A maker of wafer-fab transport needs the travelling unit of an overhead vehicle. It runs in a ceiling rail, takes its power there and carries the hoist body that brings wafer pods (FOUPs) to the tools. A stopped vehicle blocks a line, so a worn wheel must come off with hand tools, without dismantling the unit. The air is clean room air at 23 °C; surfaces are wiped with alcohol.

The rail is given. In mm, with heights above its running treads and y from its centre line:
- Treads: y ±45 and ±118; the outer ones are interrupted at junctions.
- Guide walls: y ±138, 24 up.
- Branch guides: 5 thick, y ±94.5 to ±99.5, 68.5 up.
- Roof magnets: 174.5 up, 19.5 pitch, under a 1.2 cover.
- Feeders: 10 kHz, 80 A, up to 16 thick, 105.5 and 153.5 up on both walls.

The hoist body's top lies 68 below the treads. It takes M8 screws at (±56, ±46.5), (±149, ±46.5) and (±109, 0), and may be cut away between them.

The maker is a precision machine shop. It has no budget for casting dies, and one fitter builds each unit.

| Target | Value |
|---|---|
| Volume | 400 a year |
| Parts and labour | €6,000 at most |
| Hung load | 70 kg |
| Own mass | 30 kg at most |
| Length | 720 mm at most |
| Tightest curve | 600 mm radius, at 1 m/s |
| Straight running | 1.8 m/s, reached at 1 m/s² |
| Change of branch side | within 0.3 s |
| Power to the body | 600 W at about 280 V DC, also over feeder gaps of 250 mm |
| Travel reading | steps of 0.1 mm or finer |
| Live parts | out of reach of a 12 mm test finger |

The designer's answer:

**Magnets that lift half the weight**

I estimate the unit at 26 kg. With the 70 kg body that makes 96 kg, or 942 N, and about 471 N on each half. The roof magnets pull an iron-cored motor upward, by an estimated 250 N for each armature at a 3 mm gap. That leaves about 220 N on the wheels of each half. Thrust acts near the roof while the mass hangs far below, so hard acceleration unloads one end.

A wider gap would cut the pull, but also the thrust. Instead, two 18 mm urethane-tyred rollers on each armature run on the magnet cover with 0.15 mm of squeeze. At an estimated 50 N each they raise the wheel load to about 320 N. They also keep the resin 1.8 mm off the cover.

**Two bogies for a 600 mm curve**

A rigid chassis with wheels 300 mm apart would sit 150² / (2 × 600) = 19 mm off the curve at its middle. Pickups there would stand that much too deep on one wall's feeders and too shallow on the other's. I therefore hang one beam from two swivelling bogies, each with its own motor and pickups.

The posts stand 300 mm apart, so the curve asks for asin(150/600) = 14.5° of swivel; stop pins allow 15°. The 720 mm length would permit a spacing of about 370 mm, but that needs 18°. At 250 mm the armatures' corners would swing to 20 mm from the centre, into the travel sensor's tray, which is 28.5 mm wide on each side.

Each bogie has four 45 mm wheels in one line, two on the outer treads and two on the inner ones for junctions. The post holds the bogie level, so a second row isn't needed. Four 40 mm guide rollers steer it.

Because the post resists pitching, it bends. At 360 N peak thrust, each armature pushes with 180 N, 200 mm from the nearer bearing: 36 N·m. On the leading bogie the gap rollers add up to 100 N × 76.5 mm = 8 N·m, and the magnets 250 N × 13 mm = 3 N·m. In the 20 mm neck that gives 60 MPa, under a third of the yield of 303 stainless bar. The neck's sharp shoulder adds a notch, so it needs a radius and a fatigue sum before release.

**A 42 mm sidestep at the branch**

Two rollers on one side must stand outside their branch guide while the other two pass inside theirs. A 35 mm roller and a 5 mm guide need 40 mm of travel; 1 mm of clearance on each side makes 42 mm.

A solenoid is weakest at the start of such a stroke and arrives hard. I use a plate on four miniature ball guides, with a rack, a 45-tooth pinion and a braked gear motor. At 200 mm/s the stroke takes 0.21 s, plus starting and stopping.

The guide pushes the plate further toward its stop, so urethane buffers on the housing pillars take most of the branch load off the teeth. At 1 m/s in the curve the side force is 96 × 1² / 0.6 = 160 N. If one roller takes it all, 8.5 mm from the weakest section of its stud, the 4.6 mm relief sees 142 MPa. I use 17-4PH, as 303 would leave a factor of less than 2 against yield.

The plate is 6061. It weighs about 0.52 kg; in steel it would weigh 1.5 kg, and the pair would use up 2 of the 4 kg in hand.

**Power over a gap in the feeders**

Two pickups on one bogie would both go dead in a 250 mm gap. Each bogie therefore has one on each side, and the inner ends of the two bogies' power cores lie 291 mm apart. One bogie is always fed, and a cable between the rectifier boards lets it feed both. With both bogies fed, each board gives 280 V × 1.1 A = 308 W. In a gap one board must give all 600 W, about 2.1 A, until the other is fed again.

The E-shaped ferrite cores leave 21.5 mm slots for feeders of up to 16 mm. The centre limb's tip is 26 mm high and the coil's bore only 14.4 mm, so the tip is a separate block, glued on after the coil.

The armature has six teeth at 26 mm pitch, so three teeth span four magnets. At 51 Hz and 39 mm per cycle it runs at 1.99 m/s.

**Reading travel on the centre line**

An encoder on an outer wheel would lose its tread at junctions and read about 20% wrong in the tightest curve (118/600). A separate 40 mm wheel therefore runs between the bogies, on a sprung carriage over a link that joins their noses. In the curve the noses carry the link outward by 25 mm, which brings it within 6 mm of the centre line. At 2,000 pulses a turn, one pulse is 0.063 mm.

**Metalwork without casting dies**

With no casting dies, beam, bogie plates and axle blocks are milled from 6061, which also keeps the mass down. The cost aim settles the housing: flat plates screwed into a box, instead of a body milled hollow from a block. It also settles the rollers, since one turned hub serves all 16 guide and branch rollers. The two bogie plates differ only at the nose.

- Posts, axles, wheel hubs and spacers are turned from stainless bar. Urethane treads are cast on the hubs and turned true.
- Racks are bronze and milled, pinions stainless and hobbed.
- Covers and hangers are laser-cut and bent from 304 sheet, and the flat cable bridge is only cut; the clear guards are polycarbonate.
- Ferrites are pressed, fired and ground at the glued joints. Motor laminations are stamped and interlocked.
- Coils are wound, and the armature is potted in epoxy only after its joints have been tested.

Bearings, ball guides, gear motors, encoder, obstacle and slot sensors, fuses with their blocks and covers, plugs and fasteners are bought.

**Building it on its back**

1. Cast the treads and press in the bearings.
2. Fit post, wheels, guide rollers and ball guides to each bogie plate, then the shift plate and its drive.
3. Screw on the housing with its back barrier, then fit the board, the potted armature, the mouth barrier and the pickups.
4. Plug in the leads; add fuses and their covers, driver board, obstacle sensor, cover and guard.
5. Join the bogies by link and cable bridge, and hang the encoder unit.
6. Lower the beam over the posts and lock the nuts.
7. In a master rail, set the eccentric guide studs and choose the gap rollers' shims.

**Check against the brief**

- Volume: to be tested in production; no metalwork needs a casting die.
- Cost: not costed; parts prices and the fitter's hours have to be summed against €6,000. The plate-built housing, the common hub and the near-identical bogies serve it.
- Hung load: to be tested. Posts are at 60 MPa without the notch; beam and joints need a load test.
- Mass: estimated at 26 kg, to be weighed.
- Length: met, 646 of 720 mm over the guard screws, with the cables led into the hoist body.
- Curve: radius met on nominal sizes, 14.5° of 15°; the play and tolerances that the last 0.5° must cover have to be added up. Running at 1 m/s to be tested.
- Straight running: to be tested. 96 kg at 1 m/s² needs 96 N plus rolling drag, against an estimated 160 N of steady thrust.
- Change of side: to be tested; 0.21 s without starting and stopping.
- Power: to be tested, above all with one board feeding both bogies.
- Travel reading: met, 0.063 mm against 0.1 mm.
- Live parts: not shown; one more barrier is needed before the test. Barriers screen the housing's mouth. The guard over the fuses is open at its edges, where a finger would reach bare fuse terminals, so each fuse block has a snap-on cover. Its widest opening is the 5.8 mm wire slot, under half the finger's 12 mm, and the insulated ring terminal fills that slot at the height of the live ring. Closing the guard instead would shut in the heat of gear motor and driver board. The test has to show that no finger gets past gear motor and cables to the pickup board, 22 mm inside the housing's outer end. The way past the motor is up to 15 mm wide on each side and cables are no barrier, so a fixed one must be added there first.
- Wheel change: met. One circlip frees a wheel, and the plate's window lets an inner one slide right off its axle. The inner ones need angled pliers, as the next axle block stands 37 mm from the axle's end.
- Clean room and alcohol: not shown. Particles from treads and rack have to be counted, and wiping tried on the urethane, which alcohol can swell, and on the polycarbonate guards.

Some weak spots stay open. The gap tyres' stiffness is calculated, not tried, so it must be measured before release, and their squeeze needs checking in service. Above an estimated 230 N of thrust one bogie's wheels may leave their treads, and its gap rollers then hold it off the roof; the inverter has to be limited to that thrust, or the squeeze raised. Branch rollers pass their guides with only 1 mm to spare; if the summed tolerances of rail, rollers and buffers need more, the rollers must get smaller, as a longer stroke would bring the inner ones against the housing's deck, also 1 mm away. The posts stand 6.5 mm past the beam's pads, and their 32 mm lock nuts 3.5 mm. The hoist body's drawing therefore gets two round recesses at (±150, 0), 40 mm across and 10 mm deep. The nearest M8 screw is 41 mm from their centres, which leaves 17 mm between recess and thread.

design.py (build123d, millimetres) builds the pieces and their assembly, and ends with product, the parts list, where each made piece names the folder of its shop programs. Its other words: bodies: what moves as one, the first standing still; joins: how the copies of a body hold; joints: a tree, each at 0 in the pose drawn; stops: copies that meet at the end of a range; loops: pins that close a linkage; couples: gears, screws, belts and cables; springs: their two ends; cables: drawn only; order: each copy with the way it comes from, and how far; show: about six seconds of the product at work; stands: false if it is held, hung or bolted down; mounted: what a wall, door or bench holds; along: threaded on before the wire is fixed; part_of: the larger machine; carries: the load of its use; yearly: how many are made in a year; spec: the ratings, loads, sizes and flows of such a product; drives: what moves each axis; tools: tool points with their payload; harnesses: wires and cables with their ends, holds and runs, cut to length. Part 1 of 5:

FILE: design.py
"""Travelling unit of an overhead FOUP vehicle: two linear motor bogies on one beam, lying on its back.

x runs along the rail. A bogie's own x points from its post to its outer end; names ending in _Z are heights over the pickups' lower faces.
"""
import math
from collections import defaultdict

from build123d import *


X, Y, Z = Vector(1, 0, 0), Vector(0, 1, 0), Vector(0, 0, 1)
BASE = (Align.CENTER, Align.CENTER, Align.MIN)
HANG = (Align.CENTER, Align.CENTER, Align.MAX)
PITCH = {2: 0.4, 3: 0.5, 4: 0.7, 5: 0.8, 6: 1, 8: 1.25}
CLEAR = {2: 2.2, 3: 3.4, 4: 4.5, 5: 5.5, 6: 6.6, 8: 9}
BEARINGS = {"685": (5, 11, 5), "686": (6, 13, 5), "608": (8, 22, 7), "6901": (12, 24, 6), "6004": (20, 42, 12)}
WASHERS = {3: (3.2, 7, 0.5), 4: (4.3, 9, 0.8), 5: (5.3, 10, 1), 6: (6.4, 12, 1.6)}
SPRING_WASHERS = {3: (3.1, 6.2, 0.8), 4: (4.1, 7.6, 0.9)}  # DIN 127 B
WIDE_WASHER, SPRING_SEAT = (3.2, 9, 0.8), (6.2, 15, 1)
CIRCLIP_T, GROOVE_W, SHAFT_GROOVE_D, BORE_GROOVE_D = 1, 1.1, 11.5, 23  # DIN 471 for 12, DIN 472 for 22
CLINCH_HOLE, CLINCH_H = 4.2, 1.5
TIE_MOUNT, TIE_MOUNT_FLOOR, TIE_NOTCH = (15, 10, 7), 1.5, (3, 5)
COIL_TIE_D, MARKER_L = 2.5, 12
SHEET, CENTRE_HOLE, SEAM = 1.2, 2.2, 0.4
GRIP = 0.01  # the seats of outer rings are so much under size, M7
DOWEL_D, DOWEL_L, DOWEL_DEPTH, DOWEL_TIGHT, DOWEL_CLOSE, DOWEL_FREE = 3, 10, 6, 2.98, 3.02, 3.05

# Beam and pivots
POST_X, POST_D, POST_TOP_Z, POST_THREAD = 150, 25, 247, (20, 1, 11)  # M20 x 1 for a KM4 lock nut
POST_FLANGE_D, POST_FLANGE_T, POST_SCREW = 48, 5, 13
BEAM_Z, BEAM_T, PAD_H, BEAM_HALF_W, BEAM_BLEND = 203.5, 25, 37, 51, 6.5
PAD_Y, MID_PAD_X, END_PAD_X, CENTRE_PAD_X, CENTRE_PAD = (37, 56), 72, (137, 161), 109, 22
BODY_HOLE_X, BODY_HOLE_Y, BEAM_TIE_X = (56, 149), 46.5, -90
MID_WINDOW, SIDE_WINDOW = [(50, 29), (35, 44)], [(114, 15), (114, 43), (75, 43), (75, 25), (85, 15)]
BOSS_Z, BOSS_H, BOSS_FLATS, BOSS_BLEND, BOSS_BORE = 192.5, 40, 61, 4, 37
PIVOT_Z = (201, 220.5)  # the two 6004 bearings
PIVOT_GAP = PIVOT_Z[1] - PIVOT_Z[0] - BEARINGS["6004"][2]
CAP_D, CAP_T, CAP_SCREW_R = 59, 3, 26
NUT_COLLAR_H, LOCK_WASHER_T, KEYWAY = 4.5, 1, (4.2, 8, 13)  # for the tab of an MB4 washer: width, floor and length
SWIVEL, STOP_PIN_D, STOP_PIN_HOLE, STOP_PIN_Z, STOP_PIN_R = 15, 6, 5.98, 196, (-8, 24)

# Bogie plate, wheels and guide rollers
PLATE_Z, PLATE_T = 130, 10
PLATE_TOP_Z = PLATE_Z + PLATE_T
PLATE_OUT, PLATE_IN, PLATE_HALF_W, WING_X, WAIST_Y, PLATE_BEVEL = 120, -89, 129, 80, 81, 9
WHEEL_NOTCH_X, CABLE_NOTCH_X, CABLE_NOTCH_Y, NOTCH_CORNER = 30, 101, (40, 57), 0.5
WHEEL_D, WHEEL_W, HUB_D, AXLE_Z = 45, 22, 36, 150
BLOCK_Y, BLOCK_T, BLOCK_FOOT, BLOCK_SCREW_X, BLOCK_DOWEL_X = (26, 99), 12, 6, 19.5, 10.5
BLOCK_HALF_L, BLOCK_HEAD, BLOCK_H, BLOCK_BEVEL = 25, 14, 2 * (AXLE_Z - PLATE_TOP_Z), 5
AXLE_COLLAR, AXLE_GRIP, WHEEL_SPACER = 2, 0.04, 7
WHEEL_WINDOW = 2 * (WHEEL_W + AXLE_COLLAR)  # an inner wheel slides right off its axle in it
GUIDE_X, GUIDE_Y, GUIDE_D, GUIDE_W = 48, 118, 40, 14
ROLLER_HUB_D, ROLLER_HUB_W, ROLLER_SHOULDER, ROLLER_SPACER = 28, 11, 1.5, 4.5
STUD_SHANK, STUD_TOP, STUD_END, STUD_RELIEF, STUD_WELL, ECCENTRIC = 7, 16, -14, (-5.8, -4.2), (16, 4), 0.5
SLOT_W, SLOT_DEPTH = 1.6, 1.2  # for a screwdriver
BOND, PLATE_SADDLES = (68, -16), [(80, -45), (80, 45), (66, 0)]  # the plate's earth screw and the saddles under the cover
TRUNK_X, TRUNK_Z = 50, 181  # where the trunk is tied to its bracket and leaves the bogie
TRUNK_BRACKET_X, TRUNK_BRACKET_T, TRUNK_BRACKET_W, TRUNK_BRACKET_HOLE = 42, 2, 22, (-10, 5.5)

# Branch selector
SLIDE_Z, SLIDE_T, SLIDE_HALF_L, SLIDE_HALF_W, SLIDE_Y = 111, 10, 74, 107, 15
SHIFT = 21  # each way from the middle: a branch roller passes 1 clear on either side of a guide 5 thick
SLIDE_ENDS = [-SHIFT - SLIDE_Y, SHIFT - SLIDE_Y]
SLIDE_TOP_Z = SLIDE_Z + SLIDE_T
SLIDE_BEVEL, SLIDE_SINK = (18, 3), 5
BRANCH_X, BRANCH_Y, BRANCH_D, BRANCH_SPACER, BRANCH_THREAD = 47, 97, 35, 3, (-13.5, -1.5)
RAIL_X, RAIL_SEAT_W, RAIL_Z = 62, 15, PLATE_Z + 1
RAIL_Y, RAIL_L, RAIL_W, RAIL_H, RAIL_HOLES, RAIL_SINK = 66.5, 85, 9, 6.5, (-30, -10, 10, 30), 3.5  # miniature ball guide, size 9
RUNNER_Y, RUNNER_L, RUNNER_W, RUNNER_H, RUNNER_HOLE, RUNNER_THREAD, RACE_DROP = 61, 30, 20, 8, (7.5, 5), 3.5, 4.5
RAIL_SEAT_X = RAIL_X + (RAIL_SEAT_W - RAIL_W) / 2
MODULE, PINION_TEETH, RACK_TEETH, BACKLASH = 0.8, 45, 27, 0.12  # steel on bronze, with clean room grease
PINION_R = MODULE * PINION_TEETH / 2
PINION_X, PINION_Z, PINION_HUB, PINION_HUB_D, PINION_BORE, GEAR_W = 92, 114.5, 7, 16, 8, 7.5
RACK_X, RACK_L, RACK_W, RACK_H = PINION_X - PINION_R, RACK_TEETH * math.pi * MODULE, 7, 8
RACK_HOLE_X, RACK_HOLE_Y, RACK_DOWEL_Y = -4, 30, 23.5
PINION_RELIEF = (1.3, 19, 23)  # depth and half lengths: the pinion passes the shift plate when its mount is lifted off the dowels
MOUNT_Z, MOUNT_FLOOR, MOUNT_W, MOUNT_FOOT = 108, 6, 32, 7
MOUNT_STEPS_UNDER, MOUNT_STEPS_OVER, MOUNT_HALF_L = (32, 62), (25, 53), 79
MOUNT_HOLE_X, MOUNT_HOLE_Y, MOUNT_DOWEL_Y, MOUNT_WEB = 6, (66.5, 75), 73, (10, 16)
GEARMOTOR_D, GEARMOTOR_L, GEARMOTOR_HOLE = 36, 68, 10
FINGER_X, FINGER_Y, FINGER_Z, FINGER_W, FINGER_HOLE = 83.5, -30, 80, 15, (3.5, 7.5)  # power and motor cable are tied to it
FINGER_SLOT, FINGER_SLOT_PITCH = (9, 3), 10
LIMIT_X, LIMIT_Y, LIMIT_HOLE, LIMIT_BASE, FLAG_HOLE = -82, 52, 9.5, (13, 25, 3), (-70.5, 25)
LIMIT_EARLY, LIMIT_SLOT = 0.5, 1  # a sensor switches so far before the stop, with the roller clear of the guide, and is set in its slots

# Housing and linear motor
HOUSING_X, HOUSING_L, HOUSING_HALF_W, SIDE_T = 1, 134, 50, 6
HOUSING_OUT = HOUSING_X + HOUSING_L / 2
DECK_Z, DECK_T, DECK_W, DECK_SCREW_X = 104, 6, 115, (19, 57)
PILLAR_X, PILLAR_Y, PILLAR_D, PILLAR_SINK = 34, 35, 14, 6
BUFFER_D, BUFFER_Z = 18, SLIDE_Z + SLIDE_T / 2  # urethane on the pillars, which stops the shift plate and takes the branch rollers' load
ARMATURE_X, ARMATURE_Z, POTTING_HALF_W = (-98, 88), 1, 49
FRAME_Z, FRAME_T, FRAME_HALF_W = 25, 13, 45
MOTOR_PLATE_Z, MOTOR_PLATE_T, MOTOR_PLATE_SCREW_X = FRAME_Z + FRAME_T, 8, (-32, 0, 32)
TEETH, TOOTH_PITCH, TOOTH_W, TOOTH_H = 6, 26, 8, 20
STACK_X, STACK_W, YOKE_Z = -13, 66, 22
STACK_ROOM, LINER_PLAY = STACK_W + 1, 0.1  # frame and liners take a stack that is two sheets over
STACK_L, TOOTH_X = TEETH * TOOTH_PITCH, [(k - (TEETH - 1) / 2) * TOOTH_PITCH for k in range(TEETH)]
LINER_T, COIL_OVER, COIL_Z, COIL_H = 0.6, 8.8, 21, 18  # liner and coil stand so far round their tooth
STAR_BOARD_Y, STAR_BOARD_SIZE = -40.5, (STACK_L, 13)
POLE_BOARD_Z, POLE_BOARD_SIZE, POLE_LEAD, POLE_PLUG = 5.6, (20, 44), (76, 16), (2, 3, 52)
POLE_BOARD_X = STACK_X + TOOTH_X[-1] + TOOTH_W / 2 + COIL_OVER + POLE_BOARD_SIZE[0] / 2
TIE_X, TIE_Z, TIE_D, TIE_L, TIE_THREAD = (-67, 0, 67), 31.5, 7, STACK_ROOM - 0.1, 8.5
# The gap rollers always run on the cover of the rail's magnets. Their tyres of 80 Shore A are shimmed to a squeeze that gives about 50 N each,
# which keeps both bogies on their wheels up to 230 N of thrust. At 360 N each bears 120 N and gives 0.1 more.
MAGNET_GAP, MAGNET_COVER, GAP_SQUEEZE = 3, 1.2, 0.15
GAP_D, GAP_HUB_D, GAP_SPACER, GAP_SHIM, GAP_HEAD = 18, 13, 1, 0.5, (6.8, 1.5)
GAP_W, GAP_Z = 2 * BEARINGS["685"][2] + GAP_SPACER, ARMATURE_Z - MAGNET_GAP + MAGNET_COVER - GAP_SQUEEZE + GAP_D / 2
LIFT = GAP_D / 2 - GAP_Z  # on the floor the unit lies on these tyres, which stand so far proud of the pickups
GAP_X, GAP_Y, GAP_SCREW, GAP_BLOCK, GAP_POCKET = 76.5, 28.5, 3.5, (14, 9, 22), (GAP_D + 2, 23.5, 47)
FRAME_SCREW_X, FRAME_SCREW_Y, MOTOR_LEAD, MOTOR_PLUG = 46, 39, (STACK_X + TOOTH_PITCH, -39.5), (18, -19, 52)  # the lead rises between two coils
CLIP_L, CLIP_WALL, CLIP_EAR, HOUSING_TIE = 7, 1.5, 3.5, (16, 24)  # what holds plugs and cables on the motor plate
LEAD_HOLE, LEAD_BORE, LEAD_COLLAR, EARTH_POINT = 8, 5.5, (11, 1.5), (-28, -14)
LEAD_BUSH_L, POLE_BUSH_L = FRAME_T + MOTOR_PLATE_T + 1.5, FRAME_T / 2 + 1.5
PICKUP_BOARD_X, PICKUP_BOARD_SIZE, PICKUP_BOARD_DROP, BOARD_T = -9, (110, 95), 16, 1.6
PICKUP_BOARD_POSTS = [(-59, -43.5), (-59, 43.5), (41.5, -3), (41.5, 23)]
HEAT_BLOCK, HEAT_BLOCK_SIZE, HEAT_SCREW_X, HEAT_BOSS, HEAT_BOSS_W = (12, -1.5), (42, 32), 14, (0, -13.5), 6
HEAT_PAD, HEAT_PAD_SIZE = (12, 3), (40, 20, 1.6)  # as it is squeezed, from 2 thick
# Behind the signal plugs in the housing's open mouth, two barriers keep fingers from the live side and the back of the pickup board.
BARRIER_HALF_W, BRIDGE_PLUG_Y = HOUSING_HALF_W - 0.5, 7.5
BARRIER_X, BARRIER_T, BARRIER_H, BARRIER_ARCH, BARRIER_HOLE = -55, 1.5, 34, (77, 10), (-62, 44)
TONGUE_X, TONGUE_W, TONGUE_H, TONGUE_BAR, TONGUE_TIE = -74.5, 20, 24.5, (10, 46), 17  # the bridge cable is tied to the bar across its end
BACK_BARRIER_X, BACK_BARRIER_HOLE = -54, (-44, 22)

# Pickups
SHIELD_T, CORE_H, CORE_DEPTH, CORE_T, CORE_WALL = 1, 83, 61, 20, 7
CORE_GAP = 0.5  # of elastic glue between the outer limbs and the shield
CORE_Z = SHIELD_T + CORE_GAP + CORE_H / 2
NECK_H, TIP_H, TIP_DEPTH, TIP_STRIP_T = 14, 26, 23, 0.5
LONG_CORE_X, SHORT_CORE_X, LONG_BLOCKS = 24.5, -44.5, 3
FLANGE_T, FLANGE_H, FLANGE_OVER, FLANGE_NOTCH, COIL_LEAD_Y = 1.5, 27, 13, -7, 70
FORMER_OVER, FORMER_H, FORMER_R, FORMER_T = 3, NECK_H + 0.4, 1, 0.6  # the bore of a bobbin is longer than its core
PICKUP_BUILD = (TIP_H - FORMER_H) / 2
NECK_L = CORE_DEPTH - CORE_WALL - TIP_DEPTH
SHIELD_SCREW_X, SHIELD_SCREW_Z = 62, (8, 75)

# Windings
MOTOR_TURNS, MOTOR_VOLTS, MOTOR_AMPS, MOTOR_HZ = 320, 110, 1.25, 51  # each coil; between two phases, for 80 N at 2 m/s; 180 N take 170 V and 2.8 A
POLE_PITCH = 3 * TOOTH_PITCH / 4  # of the magnets in the rail, whose pull of 250 N is about half the weight on a bogie
# Three layers of 16 turns of litz 1.65 across: 1.23 mH, and 1.3 A when shorted on feeders of 80 A. 0.24 uF tune it together with the choke.
FEEDER_HZ, PICKUP_TURNS, PICKUP_VOLTS, PICKUP_AMPS = 10000, 48, 310, 4.2  # rms in coil, leads and fuse when one coil gives all that it can
DATA_TURNS, DATA_VOLTS = 24, 28  # rms of 12 V of data at 300 kHz and the 25 V that the feeders induce
LINK_VOLTS, LINK_AMPS = 280, 1.1  # what each pickup board gives

# Outer ends
FUSE_PLATE_T, FUSE_PLATE_EAR, FUSE_PLATE_STEP = 5, 7, 2.5  # the screw heads lie in a step at each end, under the fuse block
FUSE_WAY_Z, FUSE_WAY = 82, (10, 3)  # a long coil's wire enters the housing by this groove in the back of the plate
HOLDER_SIZE, HOLDER_BASE, HOLDER_NOTCH, FUSE_CLIP = (21, 74, 33), 6, 18, 15
RING_L, RING_T, RING_SPLAY = 12, 0.8, 25  # ring terminals, from the wire to the screw
FUSE_COVER, FUSE_COVER_SLOT, FUSE_CATCH = (71, 29.5, 1.5), (5.8, 22.5), (22, 12, 2)  # length, top and wall; the catches snap into the block's walls
FUSE_Y, FUSE_Z, FUSE_AXIS, FUSE_HOLE, FUSE_TERMINAL, TERMINAL_H = 43.5, 69, 22, 5, 29, 19
COVER_IN, COVER_HALF_W, COVER_H, COVER_T = 47, 60.5, 25, 1
COVER_SCREW_X, COVER_SCREW_Y, END_SCREW_Y, COVER_SKIRT, COVER_WINDOW = (53, 104), 66, 35, 8.5, (60, 19.5)
EYE_X, EYE_D, EYE_H, EYE_HOLE, EYE_FOOT, EYE_SEAM = 129, 50, 17, (85, 18), 9, 5
GUARD_X, GUARD_Z, GUARD_H, GUARD_T = 168, 22.5, 95, 2
GUARD_FRONT_Y, GUARD_SIDE_Y, GUARD_SIDE_X = 31, 56.5, (-68, -47)
GUARD_SCREW_Y, GUARD_SCREW_Z, GUARD_SLOT = 24.5, (28, 111.5), 4
ROOF_Z, ROOF_W, ROOF_LIP, ROOF_HEAD, ROOF_WINDOW = 120, 58, 12, (82, 10), 42
BOARD_PLATE_T, BOARD_PLATE_HOLE = 2, (12.5, 19)
DRIVER_SIZE, DRIVER_Z, DRIVER_SPACER = (48, 60), 71, 4
DRIVER_HOLES = [(-21, 27), (21, 27), (21, -17), (-9.5, -27)]
PAIR_X, PAIR_Y = -18.1, (7, -6.6, -20.2)  # on the driver board, each phase's two transistors are bolted back to back
TAB_W, TAB_T, TAB_HOLE_Z, LEG_X, LEG_H, LEG_PITCH = 10, 1.3, 16, 3.45, 3.5, 2.54
PLUG_BRACKET_X, PLUG_BRACKET_Y, PLUG_BRACKET_T, PLUG_BRACKET_HOLE = -96, 29, 1.5, (12, 19)

# Centre link, cable bridge and encoder
NOSE_X, NOSE_R, NOSE_HALF_W, NOSE_TIP = -100, 18.5, 14, 8
LINK_PIVOT_X = POST_X + NOSE_X
LINK_Z, LINK_H, LINK_HALF_L, LINK_W = 141.5, 11.5, 70, 20
LINK_CAP_T, LINK_CAP_SCREW, LINK_SHIM = 7.5, 14.5, LINK_Z - PLATE_TOP_Z
LINK_CAP_DOWELS = [(-9.5, -6), (9.5, 6)]
DISC_D, DISC_T, DISC_SCREW_Y, DISC_SINK = 40, 8, 12, 4
JAW_X, JAW_Z, JAW_BLEND = (-58, -10), 110, 4
THROAT_X, THROAT_H = DISC_D / 2 + 1 - LINK_PIVOT_X, LINK_Z - PLATE_Z + DISC_T + 0.05
LINK_PIN_D, LINK_COLLAR, LINK_EARTH_X = 5.99, 6, 7.5
DRAW_SLOT, DRAW_OFFSET = 10, 4  # in a curve the left bogie draws out along link and bridge
BRIDGE_PIN_X, BRIDGE_T, BRIDGE_LIFT, BRIDGE_HALF, BRIDGE_ARM, BRIDGE_WINDOW = 92, 2, WASHERS[6][2], (46, 75), 22, (73, 122)
BRIDGE_PIN_D, BRIDGE_PIN_L, BRIDGE_FLANGE, BRIDGE_TIP = 6, BRIDGE_LIFT + BRIDGE_T + 0.3, (16, 1.5), 11
BRIDGE_STUD, BRIDGE_STUD_L, STRAP_POINT = (88, -15), 8, (-60, 33)  # the ends of the bridge's earth strap
BRIDGE_Z = MOTOR_PLATE_Z + MOTOR_PLATE_T + BRIDGE_LIFT
HANGER_Z, HANGER_T, HANGER_W, HANGER_SCREW_X, HANGER_SCREW_Z, HANGER_TIE = 97, 1.5, 45, 15, 147.5, (6, 10)
ROD_X, ROD_D, ROD_COLLAR, ROD_THREAD, FLOAT = 12.5, 5.99, 1.5, 6, 4
ROD_RELIEF_D, ROD_RELIEF_W, ROD_RELIEF_R, ROD_RAMP = 5.4, 1.4, 0.4, 20  # grinding relief
CARRIAGE_Z, CARRIAGE_SIZE, CARRIAGE_SINK = 63, (49, 44, 14.5), 4.5
BUSH_D, BUSH_L, BUSH_SEAT = 12, 19, 11.3  # LM6UU; the seat lies between its grooves
BUSH_Z = CARRIAGE_Z + CARRIAGE_SIZE[2] - BUSH_SEAT / 2
SPRING_Z = BUSH_Z + BUSH_L / 2 + SPRING_SEAT[2]
SPRING_L, SPRING_FREE, SPRING_D, SPRING_WIRE, SPRING_COILS = HANGER_Z - ROD_COLLAR - SPRING_Z, 27, 10, 0.8, 6
CHEEK_Y, CHEEK_T = 16, 6
CHEEK_SCREW_X, CHEEK_SCREW_Y, CHEEK_DOWEL_X, SHAFT_FLOAT = 6, 18.5, 13, 0.2
MEASURE_D, MEASURE_HUB_D, MEASURE_W, SHAFT_FLAT = 40, 34, 10, (0.5, 5)
MEASURE_Z = MEASURE_D / 2
ENCODER_D, ENCODER_L, ENCODER_LEG, ENCODER_SEAM = 38, 40, 7, 22
TETHER_R, TETHER_ANGLE, TETHER_T, TETHER_W, TETHER_BEND = 23, 41, 0.3, 10, 18
TRAY_Z, TRAY_SIZE, TRAY_T, TRAY_SCREW = 3.5, (57, 34, 24.5), 1, (10, 36)
JUNCTION_SIZE, JUNCTION_Y, JUNCTION_LIFT, JUNCTION_POST, JUNCTION_HOLES = (51, 30), -19, 4, 12, [(-21, -9), (21, -9)]


def pm(*values):
    """Each value with both signs."""
    return [sign * v for v in values for sign in (-1, 1)]


def grid(xs, ys, zs):
    """All points with these coordinates; each is a number or a list."""
    xs, ys, zs = (v if isinstance(v, (list, tuple)) else [v] for v in (xs, ys, zs))
    return [(x, y, z) for x in xs for y in ys for z in zs]


def mirrored(half):
    """The corners of one half, and back along the other side of the first axis."""
    return half + [(c[0], -c[1], *c[2:]) for c in reversed(half) if c[1]]


def outline(corners):
    """A face through corners (x, y) or (x, y, radius)."""
    points = [c[:2] for c in corners]
    if sum(a[0] * b[1] - b[0] * a[1] for a, b in zip(points, points[1:] + points[:1])) < 0:
        points.reverse()
    face = Face(Wire.make_polygon(points))
    for c in corners:
        if len(c) > 2:
            face = face.fillet_2d(c[2], [face.vertices().sort_by_distance((*c[:2], 0))[0]])
    return face


def strip(path, t, r):
    """The section of sheet t thick, bent along a middle line with inner radius r."""
    points = [Vector(*p) for p in path]
    ways = [(b - a).normalized() for a, b in zip(points, points[1:])]
    sides = {1: [], -1: []}
    for p, a, b in zip(points, ways[:1] + ways, ways + ways[-1:]):
        for side, corners in sides.items():
            q, bend = p + Z.cross(a + b) * (side * t / 2 / (1 + a.dot(b))), a.cross(b).Z * side
            corners.append((q.X, q.Y) if abs(bend) < 1e-6 else (q.X, q.Y, r if bend > 0 else r + t))
    return outline(sides[1] + sides[-1][::-1])


def profile(corners):
    """The half section (radius, height) of a round piece."""
    return Plane.XZ * outline(corners)


def centred(z):
    """The last corners of a profile whose end has a centre hole."""
    return [(CENTRE_HOLE * math.tan(math.radians(30)), z), (0, z - CENTRE_HOLE)]


def holes(points, way, d, depth):
    with Locations(*(Plane(p, z_dir=way) for p in points)):
        Cylinder(d / 2, depth, align=BASE, mode=Mode.SUBTRACT)


def tapped(points, way, d, depth):
    """Blind threads, drilled three pitches deeper."""
    holes(points, way, d, depth)
    holes(points, way, d - PITCH[d], depth + 3 * PITCH[d])


def dowel_holes(points, way, d, depth):
    """Blind and reamed, drilled 1 deeper."""
    holes(points, way, d, depth)
    holes(points, way, DOWEL_D - 0.2, depth + 1)


def counterbored(points, way, d, depth, head_d, head_depth):
    holes(points, way, CLEAR[d], depth)
    holes(points, way, head_d, head_depth)


def countersunk(points, way, d, depth):
    """Seats for ISO 10642 heads."""
    holes(points, way, CLEAR[d], depth)
    with Locations(*(Plane(p, z_dir=way) for p in points)):
        Cone(1.12 * d, d / 2, 0.62 * d, align=BASE, mode=Mode.SUBTRACT)


# ---------------------------------------------------------------- beam and pivots

CAP_HOLES = [(CAP_SCREW_R, 0), (0, CAP_SCREW_R), (-CAP_SCREW_R, 0), (0, -CAP_SCREW_R)]


def make_beam():
    """Origin in the middle of the underside."""
    boss, pad_w, pad_y = BOSS_Z - BEAM_Z, PAD_Y[1] - PAD_Y[0], sum(PAD_Y) / 2
    seat_d, (mid_hole, end_hole) = BEARINGS["6004"][1], BODY_HOLE_X
    with BuildSketch() as bosses:
        with Locations(*grid(pm(POST_X), 0, 0)):
            RegularPolygon(BOSS_FLATS / 2, 8, major_radius=False, rotation=22.5)
        fillet(bosses.vertices(), 3)
    with BuildSketch() as pads:
        with Locations(*grid(0, pm(pad_y), 0)):
            RectangleRounded(2 * MID_PAD_X, pad_w, 4)
        with Locations(*grid(pm(sum(END_PAD_X) / 2), pm(pad_y), 0)):
            RectangleRounded(END_PAD_X[1] - END_PAD_X[0], pad_w, 4)
        with Locations(*grid(pm(CENTRE_PAD_X), 0, 0)):
            RectangleRounded(CENTRE_PAD, CENTRE_PAD, 3)
    with BuildSketch() as body:
        add([bosses.sketch, pads.sketch])
        Rectangle(2 * END_PAD_X[1], 2 * BEAM_HALF_W)
        offset(amount=BEAM_BLEND)
        offset(amount=-BEAM_BLEND)
    with BuildPart() as part:
        Box(2 * (POST_X + BOSS_FLATS), 2 * PAD_Y[1], BEAM_T, align=BASE)
        extrude(bosses.sketch, boss)
        fillet([e for w in part.faces().filter_by(Plane.XY).sort_by(Axis.Z)[-2].inner_wires() for e in w.edges()], BOSS_BLEND)
        extrude(body.sketch, BEAM_T, both=True, mode=Mode.INTERSECT)
        with BuildSketch():
            for s in pm(1):
                add(outline([(s * x, *rest) for x, *rest in mirrored([
                    (POST_X + BOSS_FLATS, pad_y), (END_PAD_X[0], pad_y), (END_PAD_X[0], BOSS_FLATS / 2, BEAM_BLEND),
                    (CENTRE_PAD_X + 7, CENTRE_PAD / 2, BEAM_BLEND), (CENTRE_PAD_X, CENTRE_PAD / 2)])]))
            add(body.sketch, mode=Mode.INTERSECT)
        extrude(amount=boss + BOSS_H)
        extrude(pads.sketch, PAD_H)
        with BuildSketch():
            add(outline(mirrored([(s * x, y, BEAM_BLEND) for s in (1, -1) for x, y in MID_WINDOW[::s]])))
            for sx, sy, _ in grid(pm(1), pm(1), 0):
                add(outline([(sx * x, sy * y, BEAM_BLEND) for x, y in SIDE_WINDOW]))
        extrude(amount=PAD_H, mode=Mode.SUBTRACT)
        # Three M8 screws pass through the pads into the vehicle body.
        counterbored(grid(mid_hole, pm(BODY_HOLE_Y), boss) + [(CENTRE_PAD_X, 0, boss)], Z, 8, PAD_H - boss, 15, 10 - boss)
        tapped(grid([-mid_hole, *pm(end_hole)], pm(BODY_HOLE_Y), PAD_H) + [(-CENTRE_PAD_X, 0, PAD_H)], -Z, 8, 16)  # for the body's screws
        holes(grid(pm(POST_X), 0, boss), Z, BOSS_BORE, BOSS_H)
        holes(grid(pm(POST_X), 0, PIVOT_Z[0] - BEAM_Z), Z, seat_d - GRIP, BOSS_H)
        tapped([(p + x, y, boss + BOSS_H) for p in pm(POST_X) for x, y in CAP_HOLES], -Z, 3, 8)
        tapped([(BEAM_TIE_X, 0, 0)], Z, 3, 8)
        # The flanks of these pockets stop the swivel
        slope, flank = math.tan(math.radians(SWIVEL)), STOP_PIN_D / 2 / math.cos(math.radians(SWIVEL))
        near, far = POST_D / 2, STOP_PIN_R[1] + 3.5
        for s in pm(1):
            sector = mirrored([(s * (POST_X - near), flank + near * slope), (s * (POST_X - far), flank + far * slope, 3.5)])
            extrude(Plane.XY.offset(boss) * outline(sector), PIVOT_Z[0] - BOSS_Z, mode=Mode.SUBTRACT)
    return part.part


def make_post():
    """Origin on the flange's face that bears under the bogie plate."""
    r, seat, top = POST_D / 2 - 0.02, PIVOT_Z[0] - PLATE_Z, POST_TOP_Z - PLATE_Z
    with BuildPart() as part:
        revolve(profile([(0, -POST_FLANGE_T), (POST_FLANGE_D / 2, -POST_FLANGE_T), (POST_FLANGE_D / 2, 0), (r, 0), (r, seat),
                         (10, seat), (10, top - 1), (9, top), *centred(top)]))
        countersunk(grid(pm(POST_SCREW), pm(POST_SCREW), -POST_FLANGE_T), Z, 4, POST_FLANGE_T)
        holes([(POST_D / 2, 0, STOP_PIN_Z - PLATE_Z)], -X, STOP_PIN_HOLE, POST_D)
        with BuildSketch(Plane.YZ.offset(KEYWAY[1])), Locations((0, top)):
            SlotOverall(2 * KEYWAY[2], KEYWAY[0], rotation=90)
        extrude(amount=POST_D / 2, mode=Mode.SUBTRACT)
    return part.part


def make_bearing_cap():
    with BuildPart() as part:
        add(make_ring(BOSS_BORE, CAP_D, CAP_T))
        holes([(x, y, 0) for x, y in CAP_HOLES], Z, CLEAR[3], CAP_T)
    return part.part


# Bore, outside and length
RINGS = {"Pivot spacer": (20.1, 26, PIVOT_GAP), "Pivot sleeve": (BOSS_BORE, 41.9, PIVOT_GAP), "Nut collar": (20.1, 26, NUT_COLLAR_H),
         "Wheel spacer": (12.1, 15, WHEEL_SPACER), "Roller spacer": (8.1, 12, ROLLER_SPACER), "Branch spacer": (8.1, 12, BRANCH_SPACER),
         "Pillar": (CLEAR[6], PILLAR_D, PLATE_Z - DECK_Z - DECK_T), "Link collar": (6.1, 12, LINK_COLLAR), "Link shim": (6.1, 8, LINK_SHIM),
         "Link spacer": (6.1, 8, LINK_H + LINK_CAP_T - 2 * BEARINGS["686"][2]), "Gap spacer": (5.1, GAP_HEAD[0], GAP_SPACER)}


def make_ring(bore, outside, length):
    with BuildPart() as part:
        with BuildSketch():
            Circle(outside / 2)
            Circle(bore / 2, mode=Mode.SUBTRACT)
        extrude(amount=length)
    return part.part


# ---------------------------------------------------------------- bogie plate, wheels and rollers

# The guide rollers on the +y side have eccentric studs.
GUIDE_STUDS = [(x + ECCENTRIC * (y > 0), y, 0) for x in pm(GUIDE_X) for y in pm(GUIDE_Y)]
PLATE_DOWELS = grid(pm(BLOCK_DOWEL_X), pm(*BLOCK_Y), 0) + grid(PINION_X, pm(MOUNT_DOWEL_Y), 0)


def make_bogie_plate(pivot):
    """Origin on the post's axis, on the underside. The nose takes the link's pivot, or else its roller and slide disc."""
    near, far = CABLE_NOTCH_Y
    wing = [(WING_X, WAIST_Y, 5), (WING_X, PLATE_HALF_W - PLATE_BEVEL), (WING_X - PLATE_BEVEL, PLATE_HALF_W),
            (WHEEL_NOTCH_X, PLATE_HALF_W, NOTCH_CORNER), (WHEEL_NOTCH_X, BLOCK_Y[1] + BLOCK_T / 2, 5)]
    notch = [(PLATE_OUT, near, NOTCH_CORNER), (CABLE_NOTCH_X, near, 4.5), (CABLE_NOTCH_X, far, 4.5), (PLATE_OUT, far, NOTCH_CORNER)]
    half = [*notch, (PLATE_OUT, WAIST_Y - PLATE_BEVEL), (PLATE_OUT - PLATE_BEVEL, WAIST_Y),
            *wing, *((-x, *rest) for x, *rest in reversed(wing)), (PLATE_IN, WAIST_Y - PLATE_BEVEL)]
    nose = ([(PLATE_IN, NOSE_HALF_W, 5), (NOSE_X + NOSE_HALF_W - 2 * NOSE_TIP, NOSE_HALF_W), (NOSE_X - NOSE_TIP, NOSE_TIP)] if pivot
            else [(PLATE_IN, NOSE_R, 5), (NOSE_X, NOSE_R)])
    with BuildPart() as part:
        with BuildSketch():
            add(outline(mirrored(half + nose)))
            if not pivot:
                with Locations((NOSE_X, 0)):
                    Circle(NOSE_R)
            with Locations(*grid(0, pm(BLOCK_Y[0] + BLOCK_T / 2 + WHEEL_WINDOW / 2), 0)):
                RectangleRounded(WHEEL_D + 5, WHEEL_WINDOW, 5, mode=Mode.SUBTRACT)
        extrude(amount=PLATE_T)
        with Locations(*grid(pm(RAIL_SEAT_X), 0, 0)):  # the ball guides lie against the inner edges
            Box(RAIL_SEAT_W, 2 * PLATE_HALF_W, RAIL_Z - PLATE_Z, align=BASE, mode=Mode.SUBTRACT)
        holes([(0, 0, 0)], Z, POST_D, PLATE_T)
        holes(GUIDE_STUDS, Z, STUD_SHANK, PLATE_T)
        holes(GUIDE_STUDS, Z, *STUD_WELL)
        counterbored(grid(pm(PILLAR_X), pm(PILLAR_Y), PLATE_T), -Z, 6, PLATE_T, 11, PILLAR_SINK)
        holes(PLATE_DOWELS, Z, DOWEL_TIGHT, PLATE_T)
        holes([(NOSE_X, 0, 0)], Z, 6 if pivot else 5, PLATE_T)
        # Threads right through the plate
        holes(grid(pm(BLOCK_SCREW_X), pm(*BLOCK_Y), 0), Z, 5, PLATE_T)
        holes(grid(pm(POST_SCREW), pm(POST_SCREW), 0) + [(*BOND, 0)]
              + grid(TRUNK_BRACKET_X + TRUNK_BRACKET_HOLE[0], pm(TRUNK_BRACKET_HOLE[1]), 0), Z, 4, PLATE_T)
        holes(grid(pm(RAIL_X), pm(*(RAIL_Y + y for y in RAIL_HOLES)), 0)
              + grid([PINION_X + x for x in pm(MOUNT_HOLE_X)], pm(*MOUNT_HOLE_Y), 0)
              + grid(COVER_SCREW_X, pm(COVER_SCREW_Y), 0) + grid(EYE_HOLE[0], pm(EYE_HOLE[1]), 0) + [(x, y, 0) for x, y in PLATE_SADDLES]
              + grid(LIMIT_X, pm(LIMIT_Y - LIMIT_HOLE, LIMIT_Y + LIMIT_HOLE), 0)
              + grid([PLUG_BRACKET_X + x for x in PLUG_BRACKET_HOLE], pm(PLUG_BRACKET_Y), 0)
              + ([] if pivot else grid(NOSE_X, pm(DISC_SCREW_Y), 0)), Z, 3, PLATE_T)
        tapped(grid(PLATE_OUT, pm(END_SCREW_Y), PLATE_T / 2), -X, 3, 8.5)
    return part.part


def make_axle_block():
    side = [(BLOCK_HALF_L, 0), (BLOCK_HALF_L, BLOCK_FOOT), (BLOCK_HEAD, BLOCK_FOOT), (BLOCK_HEAD, BLOCK_H - BLOCK_BEVEL), (BLOCK_HEAD - BLOCK_BEVEL, BLOCK_H)]
    with BuildPart() as part:
        extrude(Plane.XZ * outline(side + [(-x, z) for x, z in reversed(side)]), BLOCK_T / 2, both=True)
        holes([(0, -BLOCK_T / 2, BLOCK_H / 2)], Y, 12, BLOCK_T)
        holes(grid(pm(BLOCK_SCREW_X), 0, 0), Z, CLEAR[5], BLOCK_FOOT)
        dowel_holes(grid(pm(BLOCK_DOWEL_X), 0, 0), Z, DOWEL_FREE, 5)
    return part.part


WHEEL_STACK = 2 * BEARINGS["6901"][2] + WHEEL_SPACER


def make_stub_axle():
    """Origin on the collar's face toward the wheel; the short end is pressed into its block."""
    back, end, shank, groove = -AXLE_COLLAR - BLOCK_T, WHEEL_W, 6 + AXLE_GRIP / 2, SHAFT_GROOVE_D / 2
    with BuildPart() as part:
        revolve(profile([(0, back), (5.5, back), (shank, back + 1), (shank, -AXLE_COLLAR), (7.5, -AXLE_COLLAR), (7.5, 0), (6, 0),
                         (6, WHEEL_STACK), (groove, WHEEL_STACK), (groove, WHEEL_STACK + GROOVE_W), (6, WHEEL_STACK + GROOVE_W),
                         (6, end - 0.5), (5.5, end), *centred(end)]))
    return part.part


def make_wheel_hub():
    _, seat_d, seat_w = BEARINGS["6901"]
    r, far = (seat_d - GRIP) / 2, seat_w + WHEEL_SPACER
    with BuildPart() as part:
        revolve(profile([(r, 0.4), (r + 0.4, 0), (HUB_D / 2, 0), (HUB_D / 2, WHEEL_W), (r, WHEEL_W, 2),
                         (r, far), (r - 1.2, far), (r - 1.2, seat_w), (r, seat_w)]))
    return part.part


TYRES = {"Wheel tyre": (HUB_D, WHEEL_D, WHEEL_W, 1.5), "Guide tyre": (ROLLER_HUB_D, GUIDE_D, GUIDE_W, 1.5),
         "Branch tyre": (ROLLER_HUB_D, BRANCH_D, ROLLER_HUB_W, 1.5), "Measuring tyre": (MEASURE_HUB_D, MEASURE_D, MEASURE_W, 0.5),
         "Pillar buffer": (PILLAR_D, BUFFER_D, SLIDE_T + 1, 0.5), "Gap tyre": (GAP_HUB_D, GAP_D, GAP_W, 0.5)}


def make_tyre(bore, outside, width, taper):
    """Urethane tread about its middle; the sides lean in by taper."""
    with BuildPart() as part:
        revolve(profile(mirrored([(bore / 2, width / 2), (outside / 2, width / 2 - taper, 1)])))
    return part.part


def make_roller_hub():
    """Origin in its middle. The bearing lies between a shoulder and a circlip"""
    _, seat_d, seat_w = BEARINGS["608"]
    r, half, groove = (seat_d - GRIP) / 2, ROLLER_HUB_W / 2, BORE_GROOVE_D / 2
    floor = ROLLER_SHOULDER - half
    clip = floor + seat_w
    with BuildPart() as part:
        revolve(profile([(r - 1.2, -half), (ROLLER_HUB_D / 2, -half), (ROLLER_HUB_D / 2, half), (r + 0.3, half), (r, half - 0.3),
                         (r, clip + GROOVE_W), (groove, clip + GROOVE_W), (groove, clip), (r, clip), (r, floor), (r - 1.2, floor)]))
    return part.part


def make_stud_shank():
    """What a roller's stud has in and under the plate: fitted shank, relief and M6 thread."""
    r, (thread, shank) = STUD_SHANK / 2 - 0.015, STUD_RELIEF
    with BuildPart() as part:
        revolve(profile([(0, STUD_END), (2.4, STUD_END), (3, STUD_END + 0.6), (3, thread), (2.3, thread), (2.3, shank), (r, shank), (r, 0.5), (0, 0.5)]))
    return part.part


def make_roller_stud(offset=0):
    """Origin on the roller's axis, on the plate's face; the shank lies offset from it."""
    head = ROLLER_SPACER + BEARINGS["608"][2]
    with BuildPart() as part:
        revolve(profile([(0, 0.5), (4, 0.5), (4, head), (6, head), (6, STUD_TOP - 0.5), (5.5, STUD_TOP), (0, STUD_TOP)]))
        with Locations((offset, 0, 0)):
            add(make_stud_shank())
        with Locations((0, 0, STUD_TOP)):
            Box(12, SLOT_W, SLOT_DEPTH, align=HANG, mode=Mode.SUBTRACT)
    return part.part


# ---------------------------------------------------------------- branch selector

BRANCH_STUDS = grid(pm(BRANCH_X), pm(BRANCH_Y), 0)
RUNNER_SCREWS = [(x + dx, y + dy) for x in pm(RAIL_X) for y in pm(RUNNER_Y) for dx in pm(RUNNER_HOLE[0]) for dy in pm(RUNNER_HOLE[1])]
RACK_DOWELS = grid(RACK_HOLE_X, pm(RACK_DOWEL_Y), 0)
# Two dowels place the rack, and two more bear against the runners beside it
SLIDE_DOWELS = [(RACK_X + x, y, z) for x, y, z in RACK_DOWELS] + grid(RAIL_X - (RUNNER_W + DOWEL_D) / 2, pm(RUNNER_Y), 0)


def make_shift_plate():
    relief, floor, mouth = PINION_RELIEF
    with BuildPart() as part:
        with BuildSketch():
            add(outline(mirrored([(SLIDE_HALF_L - relief, floor, 6.5), (SLIDE_HALF_L, mouth), (SLIDE_HALF_L, SLIDE_HALF_W - SLIDE_BEVEL[1]),
                                  (SLIDE_HALF_L - SLIDE_BEVEL[0], SLIDE_HALF_W), (-SLIDE_HALF_L, SLIDE_HALF_W, 3)])))
            RectangleRounded(2 * PILLAR_X + BUFFER_D + 4, 2 * (PILLAR_Y + SHIFT) + BUFFER_D, 8, mode=Mode.SUBTRACT)
        extrude(amount=SLIDE_T)
        holes(BRANCH_STUDS, Z, 6, SLIDE_T)
        holes(SLIDE_DOWELS, Z, DOWEL_TIGHT, SLIDE_T)
        counterbored([(x, y, 0) for x, y in RUNNER_SCREWS], Z, 3, SLIDE_T, 6, SLIDE_SINK)
        counterbored(grid(RACK_X + RACK_HOLE_X, pm(RACK_HOLE_Y), 0), Z, 3, SLIDE_T, 6, SLIDE_SINK)
        tapped(grid(FLAG_HOLE[0], pm(FLAG_HOLE[1]), 0), Z, 3, 6)
    return part.part


def make_branch_stud():
    """Origin on the shift plate's underside, into which it screws."""
    head, (end, relief) = BRANCH_SPACER + BEARINGS["608"][2], BRANCH_THREAD
    with BuildPart() as part:
        revolve(profile([(0, end), (2.4, end), (3, end + 0.6), (3, relief), (2.3, relief), (2.3, 0.5), (4, 0.5), (4, head),
                         (6, head), (6, head + 2.5, 0.5), (0, head + 2.5)]))
        with Locations((0, 0, head + 2.5)):
            Box(12, SLOT_W, SLOT_DEPTH, align=HANG, mode=Mode.SUBTRACT)
    return part.part


def make_guide_rail():
    """Origin on its mounting face."""
    with BuildPart() as part:
        Box(RAIL_W, RAIL_L, RAIL_H, align=HANG)
        holes(grid(pm(RAIL_W / 2), -RAIL_L / 2, -RACE_DROP), Y, 1.6, RAIL_L)
        counterbored(grid(0, RAIL_HOLES, -RAIL_H), Z, 3, RAIL_H, 6, RAIL_SINK)
    return part.part

def make_guide_runner():
    height = RAIL_Z - SLIDE_TOP_Z
    with BuildPart() as part:
        with BuildSketch(Plane.XZ):
            Rectangle(RUNNER_W, RUNNER_H, align=(Align.CENTER, Align.MIN))
            with Locations((0, height)):
                Rectangle(RAIL_W + 0.1, 2 * RAIL_H + 0.1, mode=Mode.SUBTRACT)
            with Locations(*grid(pm(RAIL_W / 2), height - RACE_DROP, 0)):
                Circle(0.75)
        extrude(amount=RUNNER_L / 2, both=True)
        holes(grid(pm(RUNNER_HOLE[0]), pm(RUNNER_HOLE[1]), 0), Z, 3, RUNNER_THREAD)
    return part.part


def make_rack_blank():
    """Origin on the pitch line, at the middle tooth."""
    with BuildPart() as part:
        extrude(outline(mirrored([(-RACK_W, RACK_L / 2), (MODULE, RACK_L / 2)])), RACK_H)
        holes(grid(RACK_HOLE_X, pm(RACK_HOLE_Y), 0), Z, 3, RACK_H)
        holes(RACK_DOWELS, Z, DOWEL_FREE, RACK_H)
    return part.part


def make_rack():
    pitch, lean = math.pi * MODULE, math.tan(math.radians(20))
    gap = outline(mirrored([(x, pitch / 4 + BACKLASH / 2 + x * lean) for x in (-1.25 * MODULE, MODULE)]))
    with BuildPart() as part:
        add(make_rack_blank())
        with BuildSketch(), GridLocations(0, pitch, 1, RACK_TEETH + 1):
            add(gap)
        extrude(amount=RACK_H, mode=Mode.SUBTRACT)
    return part.part


def make_pinion_blank():
    bore, hub, tip, top = PINION_BORE / 2, PINION_HUB_D / 2, PINION_R + MODULE, PINION_HUB + GEAR_W
    with BuildPart() as part:
        revolve(profile([(bore, 0.4), (bore + 0.4, 0), (hub - 0.4, 0), (hub, 0.4), (hub, PINION_HUB), (tip, PINION_HUB), (tip, top), (bore, top)]))
    return part.part


def make_pinion():
    base, root, tip = PINION_R * math.cos(math.radians(20)), PINION_R - 1.25 * MODULE, PINION_R + 1.25 * MODULE
    involute = lambda r: math.tan(math.acos(base / r)) - math.acos(base / r)
    radii, step = [root + (tip - root) * k / 3 for k in range(4)], 2 * math.pi / PINION_TEETH

    def flank(k, side):
        angles = [k * step + side * (step / 4 + involute(PINION_R) - involute(r)) for r in radii]
        return [(r * math.cos(a), r * math.sin(a)) for r, a in zip(radii, angles)]

    with BuildPart() as part:
        add(make_pinion_blank())
        with BuildSketch():
            with BuildLine():
                for k in range(PINION_TEETH):
                    rise, fall = flank(k, -1), flank(k, 1)
                    Spline(*rise)
                    RadiusArc(rise[-1], fall[-1], -tip)
                    Spline(*fall)
                    RadiusArc(fall[0], flank(k + 1, -1)[0], -root)
            make_face()
        extrude(amount=PINION_HUB + GEAR_W, mode=Mode.INTERSECT)
        holes([(0, 0, PINION_HUB / 2)], -X, 4, PINION_HUB_D / 2)
    return part.part


def make_motor_mount():
    """Origin on the motor's axis and face."""
    top, (under, over) = PLATE_Z - MOUNT_Z, MOUNT_WEB
    (boss, web), (well, leg) = MOUNT_STEPS_UNDER, MOUNT_STEPS_OVER
    side = [(boss, 0), (boss, under), (web, under), (web, top - MOUNT_FOOT), (MOUNT_HALF_L, top - MOUNT_FOOT), (MOUNT_HALF_L, top),
            (leg, top), (leg, over), (well, over), (well, MOUNT_FLOOR)]
    with BuildPart() as part:
        extrude(Plane.YZ * outline(side + [(-y, z) for y, z in reversed(side)]), MOUNT_W / 2, both=True)
        upright = part.edges().filter_by(Axis.Z).group_by(Axis.Y)
        fillet(upright[0] + upright[-1], 4)
        holes([(0, 0, 0)], Z, 12, MOUNT_FLOOR)
        holes([(0, 0, 0)], Z, 22, 2.5)
        countersunk(grid(pm(GEARMOTOR_HOLE), pm(GEARMOTOR_HOLE), MOUNT_FLOOR), -Z, 3, MOUNT_FLOOR)
        holes(grid(pm(MOUNT_HOLE_X), pm(*MOUNT_HOLE_Y), top), -Z, CLEAR[3], MOUNT_FOOT)
        holes(grid(0, pm(MOUNT_DOWEL_Y), top), -Z, DOWEL_FREE, MOUNT_FOOT)
        holes(grid(BOARD_PLATE_HOLE[0], pm(BOARD_PLATE_HOLE[1]), 0), Z, 3, MOUNT_FLOOR)
        holes(grid([FINGER_X - PINION_X + x for x in pm(FINGER_HOLE[0])], FINGER_Y + FINGER_HOLE[1], 0), Z, 3, MOUNT_FLOOR)
    return part.part


def make_tie_finger():
    """Hangs from the motor mount, beside the gear motor; origin on the mount's face, over the leg"""
    t, (x, y), level = SHEET, FINGER_HOLE, FINGER_Z - MOUNT_Z
    with BuildPart() as part:
        extrude(Plane.YZ * strip([(y + 3.5, -t / 2), (0, -t / 2), (0, level - FINGER_SLOT_PITCH)], t, t), FINGER_W / 2, both=True)
        fillet(part.edges().filter_by(Axis.Y).group_by(Axis.Z)[0], 2)
        with BuildSketch(Plane.XZ), Locations((0, level)), GridLocations(0, FINGER_SLOT_PITCH, 1, 2):
            RectangleRounded(*FINGER_SLOT, 1)
        extrude(amount=t, both=True, mode=Mode.SUBTRACT)
        holes(grid(pm(x), y, 0), -Z, CLEAR[3], t)
    return part.part


def make_gearmotor_case():
    with BuildPart() as part:
        Cylinder(GEARMOTOR_D / 2, GEARMOTOR_L, align=HANG)
        chamfer(part.edges().sort_by(Axis.Z)[0], 1)
        Cylinder(10.98, 2, align=BASE)
        holes([(0, 0, 2)], -Z, 8.06, 14)
        holes(grid(pm(GEARMOTOR_HOLE), pm(GEARMOTOR_HOLE), 0), -Z, 3, 7)
    return part.part


def make_gearmotor_shaft():
    with BuildPart() as part:
        with Locations((0, 0, -11.95)):
            Cylinder(3.99, 32, align=BASE)
        with Locations((-4, 0, 5)):
            Box(1, 8, 16, align=BASE, mode=Mode.SUBTRACT)
    return part.part


def make_flag():
    """Origin between its screws, on the shift plate's underside."""
    blade = LIMIT_X - FLAG_HOLE[0]
    with BuildPart() as part:
        extrude(Plane.XZ * strip([(3.2, -SHEET / 2), (blade, -SHEET / 2), (blade, 10.5)], SHEET, SHEET), LIMIT_Y - SHIFT + LIMIT_EARLY, both=True)
        holes(grid(0, pm(FLAG_HOLE[1]), 0), -Z, CLEAR[3], SHEET)
    return part.part


def make_slot_sensor():
    with BuildPart() as part:
        Box(*LIMIT_BASE, align=HANG)
        with Locations(*grid(pm(4.5), 0, 0)):
            Box(4, 6, 14, align=HANG)
        with BuildSketch(), Locations(*grid(0, pm(LIMIT_HOLE), 0)):
            SlotCenterToCenter(LIMIT_SLOT, 3.2, rotation=90)
        extrude(amount=-LIMIT_BASE[2], mode=Mode.SUBTRACT)
    return part.part


# ---------------------------------------------------------------- housing and linear motor

SIDE_Y = HOUSING_HALF_W + SIDE_T / 2
HEAT_SCREWS = [(HEAT_BLOCK[0] + x, HEAT_BLOCK[1]) for x in pm(HEAT_SCREW_X)]
GAP_AXLE = (0, GAP_BLOCK[1] / 2, GAP_Z + GAP_SHIM - FRAME_Z)
HEAT_BLOCK_H = PICKUP_BOARD_DROP - HEAT_PAD_SIZE[2]
# The middle of each plug pair, its width and height, and the y of the clip's screw from there
CLIPS = {"Motor plug clip": (MOTOR_PLUG, 10.2, 7.2, -10), "Pole plug clip": (POLE_PLUG, 14, 4.8, 12)}


def make_deck():
    """Origin on the post's axis, like motor plate, armature frame and potting."""
    with BuildPart() as part:
        with Locations((HOUSING_X, 0, 0)):
            Box(HOUSING_L, DECK_W, DECK_T, align=BASE)
        holes(grid(pm(PILLAR_X), pm(PILLAR_Y), 0), Z, 6, DECK_T)
        countersunk(grid([HOUSING_X + x for x in pm(*DECK_SCREW_X)], pm(SIDE_Y), DECK_T), -Z, 3, DECK_T)
        countersunk([(x, y, DECK_T) for x, y in HEAT_SCREWS], -Z, 3, DECK_T)
        holes([(x, y, 0) for x, y in PICKUP_BOARD_POSTS] + grid(BACK_BARRIER_HOLE[0], pm(BACK_BARRIER_HOLE[1]), 0), Z, 3, DECK_T)
        tapped(grid(HOUSING_OUT, pm(FUSE_Y), DECK_T / 2), -X, 3, 7)
    return part.part


def make_heat_block():
    """Leads the heat of the pickup board's switch, diode and crowbar into the deck; origin on the post's axis, under the deck"""
    with BuildPart() as part:
        with BuildSketch(), Locations(HEAT_BLOCK):
            RectangleRounded(*HEAT_BLOCK_SIZE, 4)
        extrude(amount=-HEAT_BLOCK_H)
        with BuildSketch(), Locations(HEAT_BOSS):
            RectangleRounded(HEAT_BOSS_W, HEAT_BOSS_W, 2)
        extrude(amount=-PICKUP_BOARD_DROP)
        tapped([(x, y, 0) for x, y in HEAT_SCREWS], -Z, 3, 7.5)
        tapped([(*HEAT_BOSS, -PICKUP_BOARD_DROP)], Z, 3, 7.5)
    return part.part


def make_heat_pad():
    with BuildPart() as part:
        Box(*HEAT_PAD_SIZE, align=HANG)
    return part.part


def make_mouth_barrier():
    """Stands on the motor plate, astride the cable bridge. The bridge cable's plug passes over the tongue; origin on the post's axis"""
    t, (span, rise), level = BARRIER_T, BARRIER_ARCH, TONGUE_H - BARRIER_T / 2
    root = TONGUE_H - 3 * t
    with BuildPart() as part:
        extrude(Plane.XZ * strip([(HOUSING_X - HOUSING_L / 2, t / 2), (BARRIER_X, t / 2), (BARRIER_X, BARRIER_H)], t, t), BARRIER_HALF_W, both=True)
        Box(2 * HOUSING_L, span, rise, align=BASE, mode=Mode.SUBTRACT)
        with Locations((BARRIER_X, BRIDGE_PLUG_Y, root)):
            Box(t, TONGUE_W + 2 * t, BARRIER_H, align=BASE, mode=Mode.SUBTRACT)
        extrude(Plane.XZ.offset(-BRIDGE_PLUG_Y) * strip([(BARRIER_X, root), (BARRIER_X, level), (TONGUE_X, level)], t, t), TONGUE_W / 2, both=True)
        with BuildSketch(Plane.XY.offset(TONGUE_H)), Locations((TONGUE_X, BRIDGE_PLUG_Y)):
            RectangleRounded(*TONGUE_BAR, 2)
            with GridLocations(TONGUE_BAR[0], 2 * TONGUE_TIE, 2, 2):
                RectangleRounded(*TIE_NOTCH, 1, mode=Mode.SUBTRACT)
        extrude(amount=-t)
        holes(grid(BARRIER_HOLE[0], pm(BARRIER_HOLE[1]), 0), Z, CLEAR[3], t)
    return part.part


def make_back_barrier():
    """Shuts the gap between deck and pickup board; origin on the post's axis, under the deck"""
    t, (x, y) = GUARD_T, BACK_BARRIER_HOLE
    with BuildPart() as part:
        extrude(Plane.XZ * strip([(x + 5, -t / 2), (BACK_BARRIER_X, -t / 2), (BACK_BARRIER_X, 1 - PICKUP_BOARD_DROP)], t, t), BARRIER_HALF_W, both=True)
        holes(grid(x, pm(y), 0), -Z, CLEAR[3], t)
    return part.part


def make_side_plate():
    """Origin in the middle of the inner face's lower edge; the outer face looks to +y."""
    height = DECK_Z - ARMATURE_Z
    with BuildPart() as part:
        with Locations((0, SIDE_T / 2, 0)):
            Box(HOUSING_L, SIDE_T, height, align=BASE)
        tapped(grid(pm(*DECK_SCREW_X), SIDE_T / 2, height), -Z, 3, 7)
        countersunk(grid(MOTOR_PLATE_SCREW_X, SIDE_T, MOTOR_PLATE_Z + MOTOR_PLATE_T / 2 - ARMATURE_Z), -Y, 4, SIDE_T)
        holes(grid(pm(SHIELD_SCREW_X), 0, [z - ARMATURE_Z for z in SHIELD_SCREW_Z]), Y, 4, SIDE_T)
    return part.part
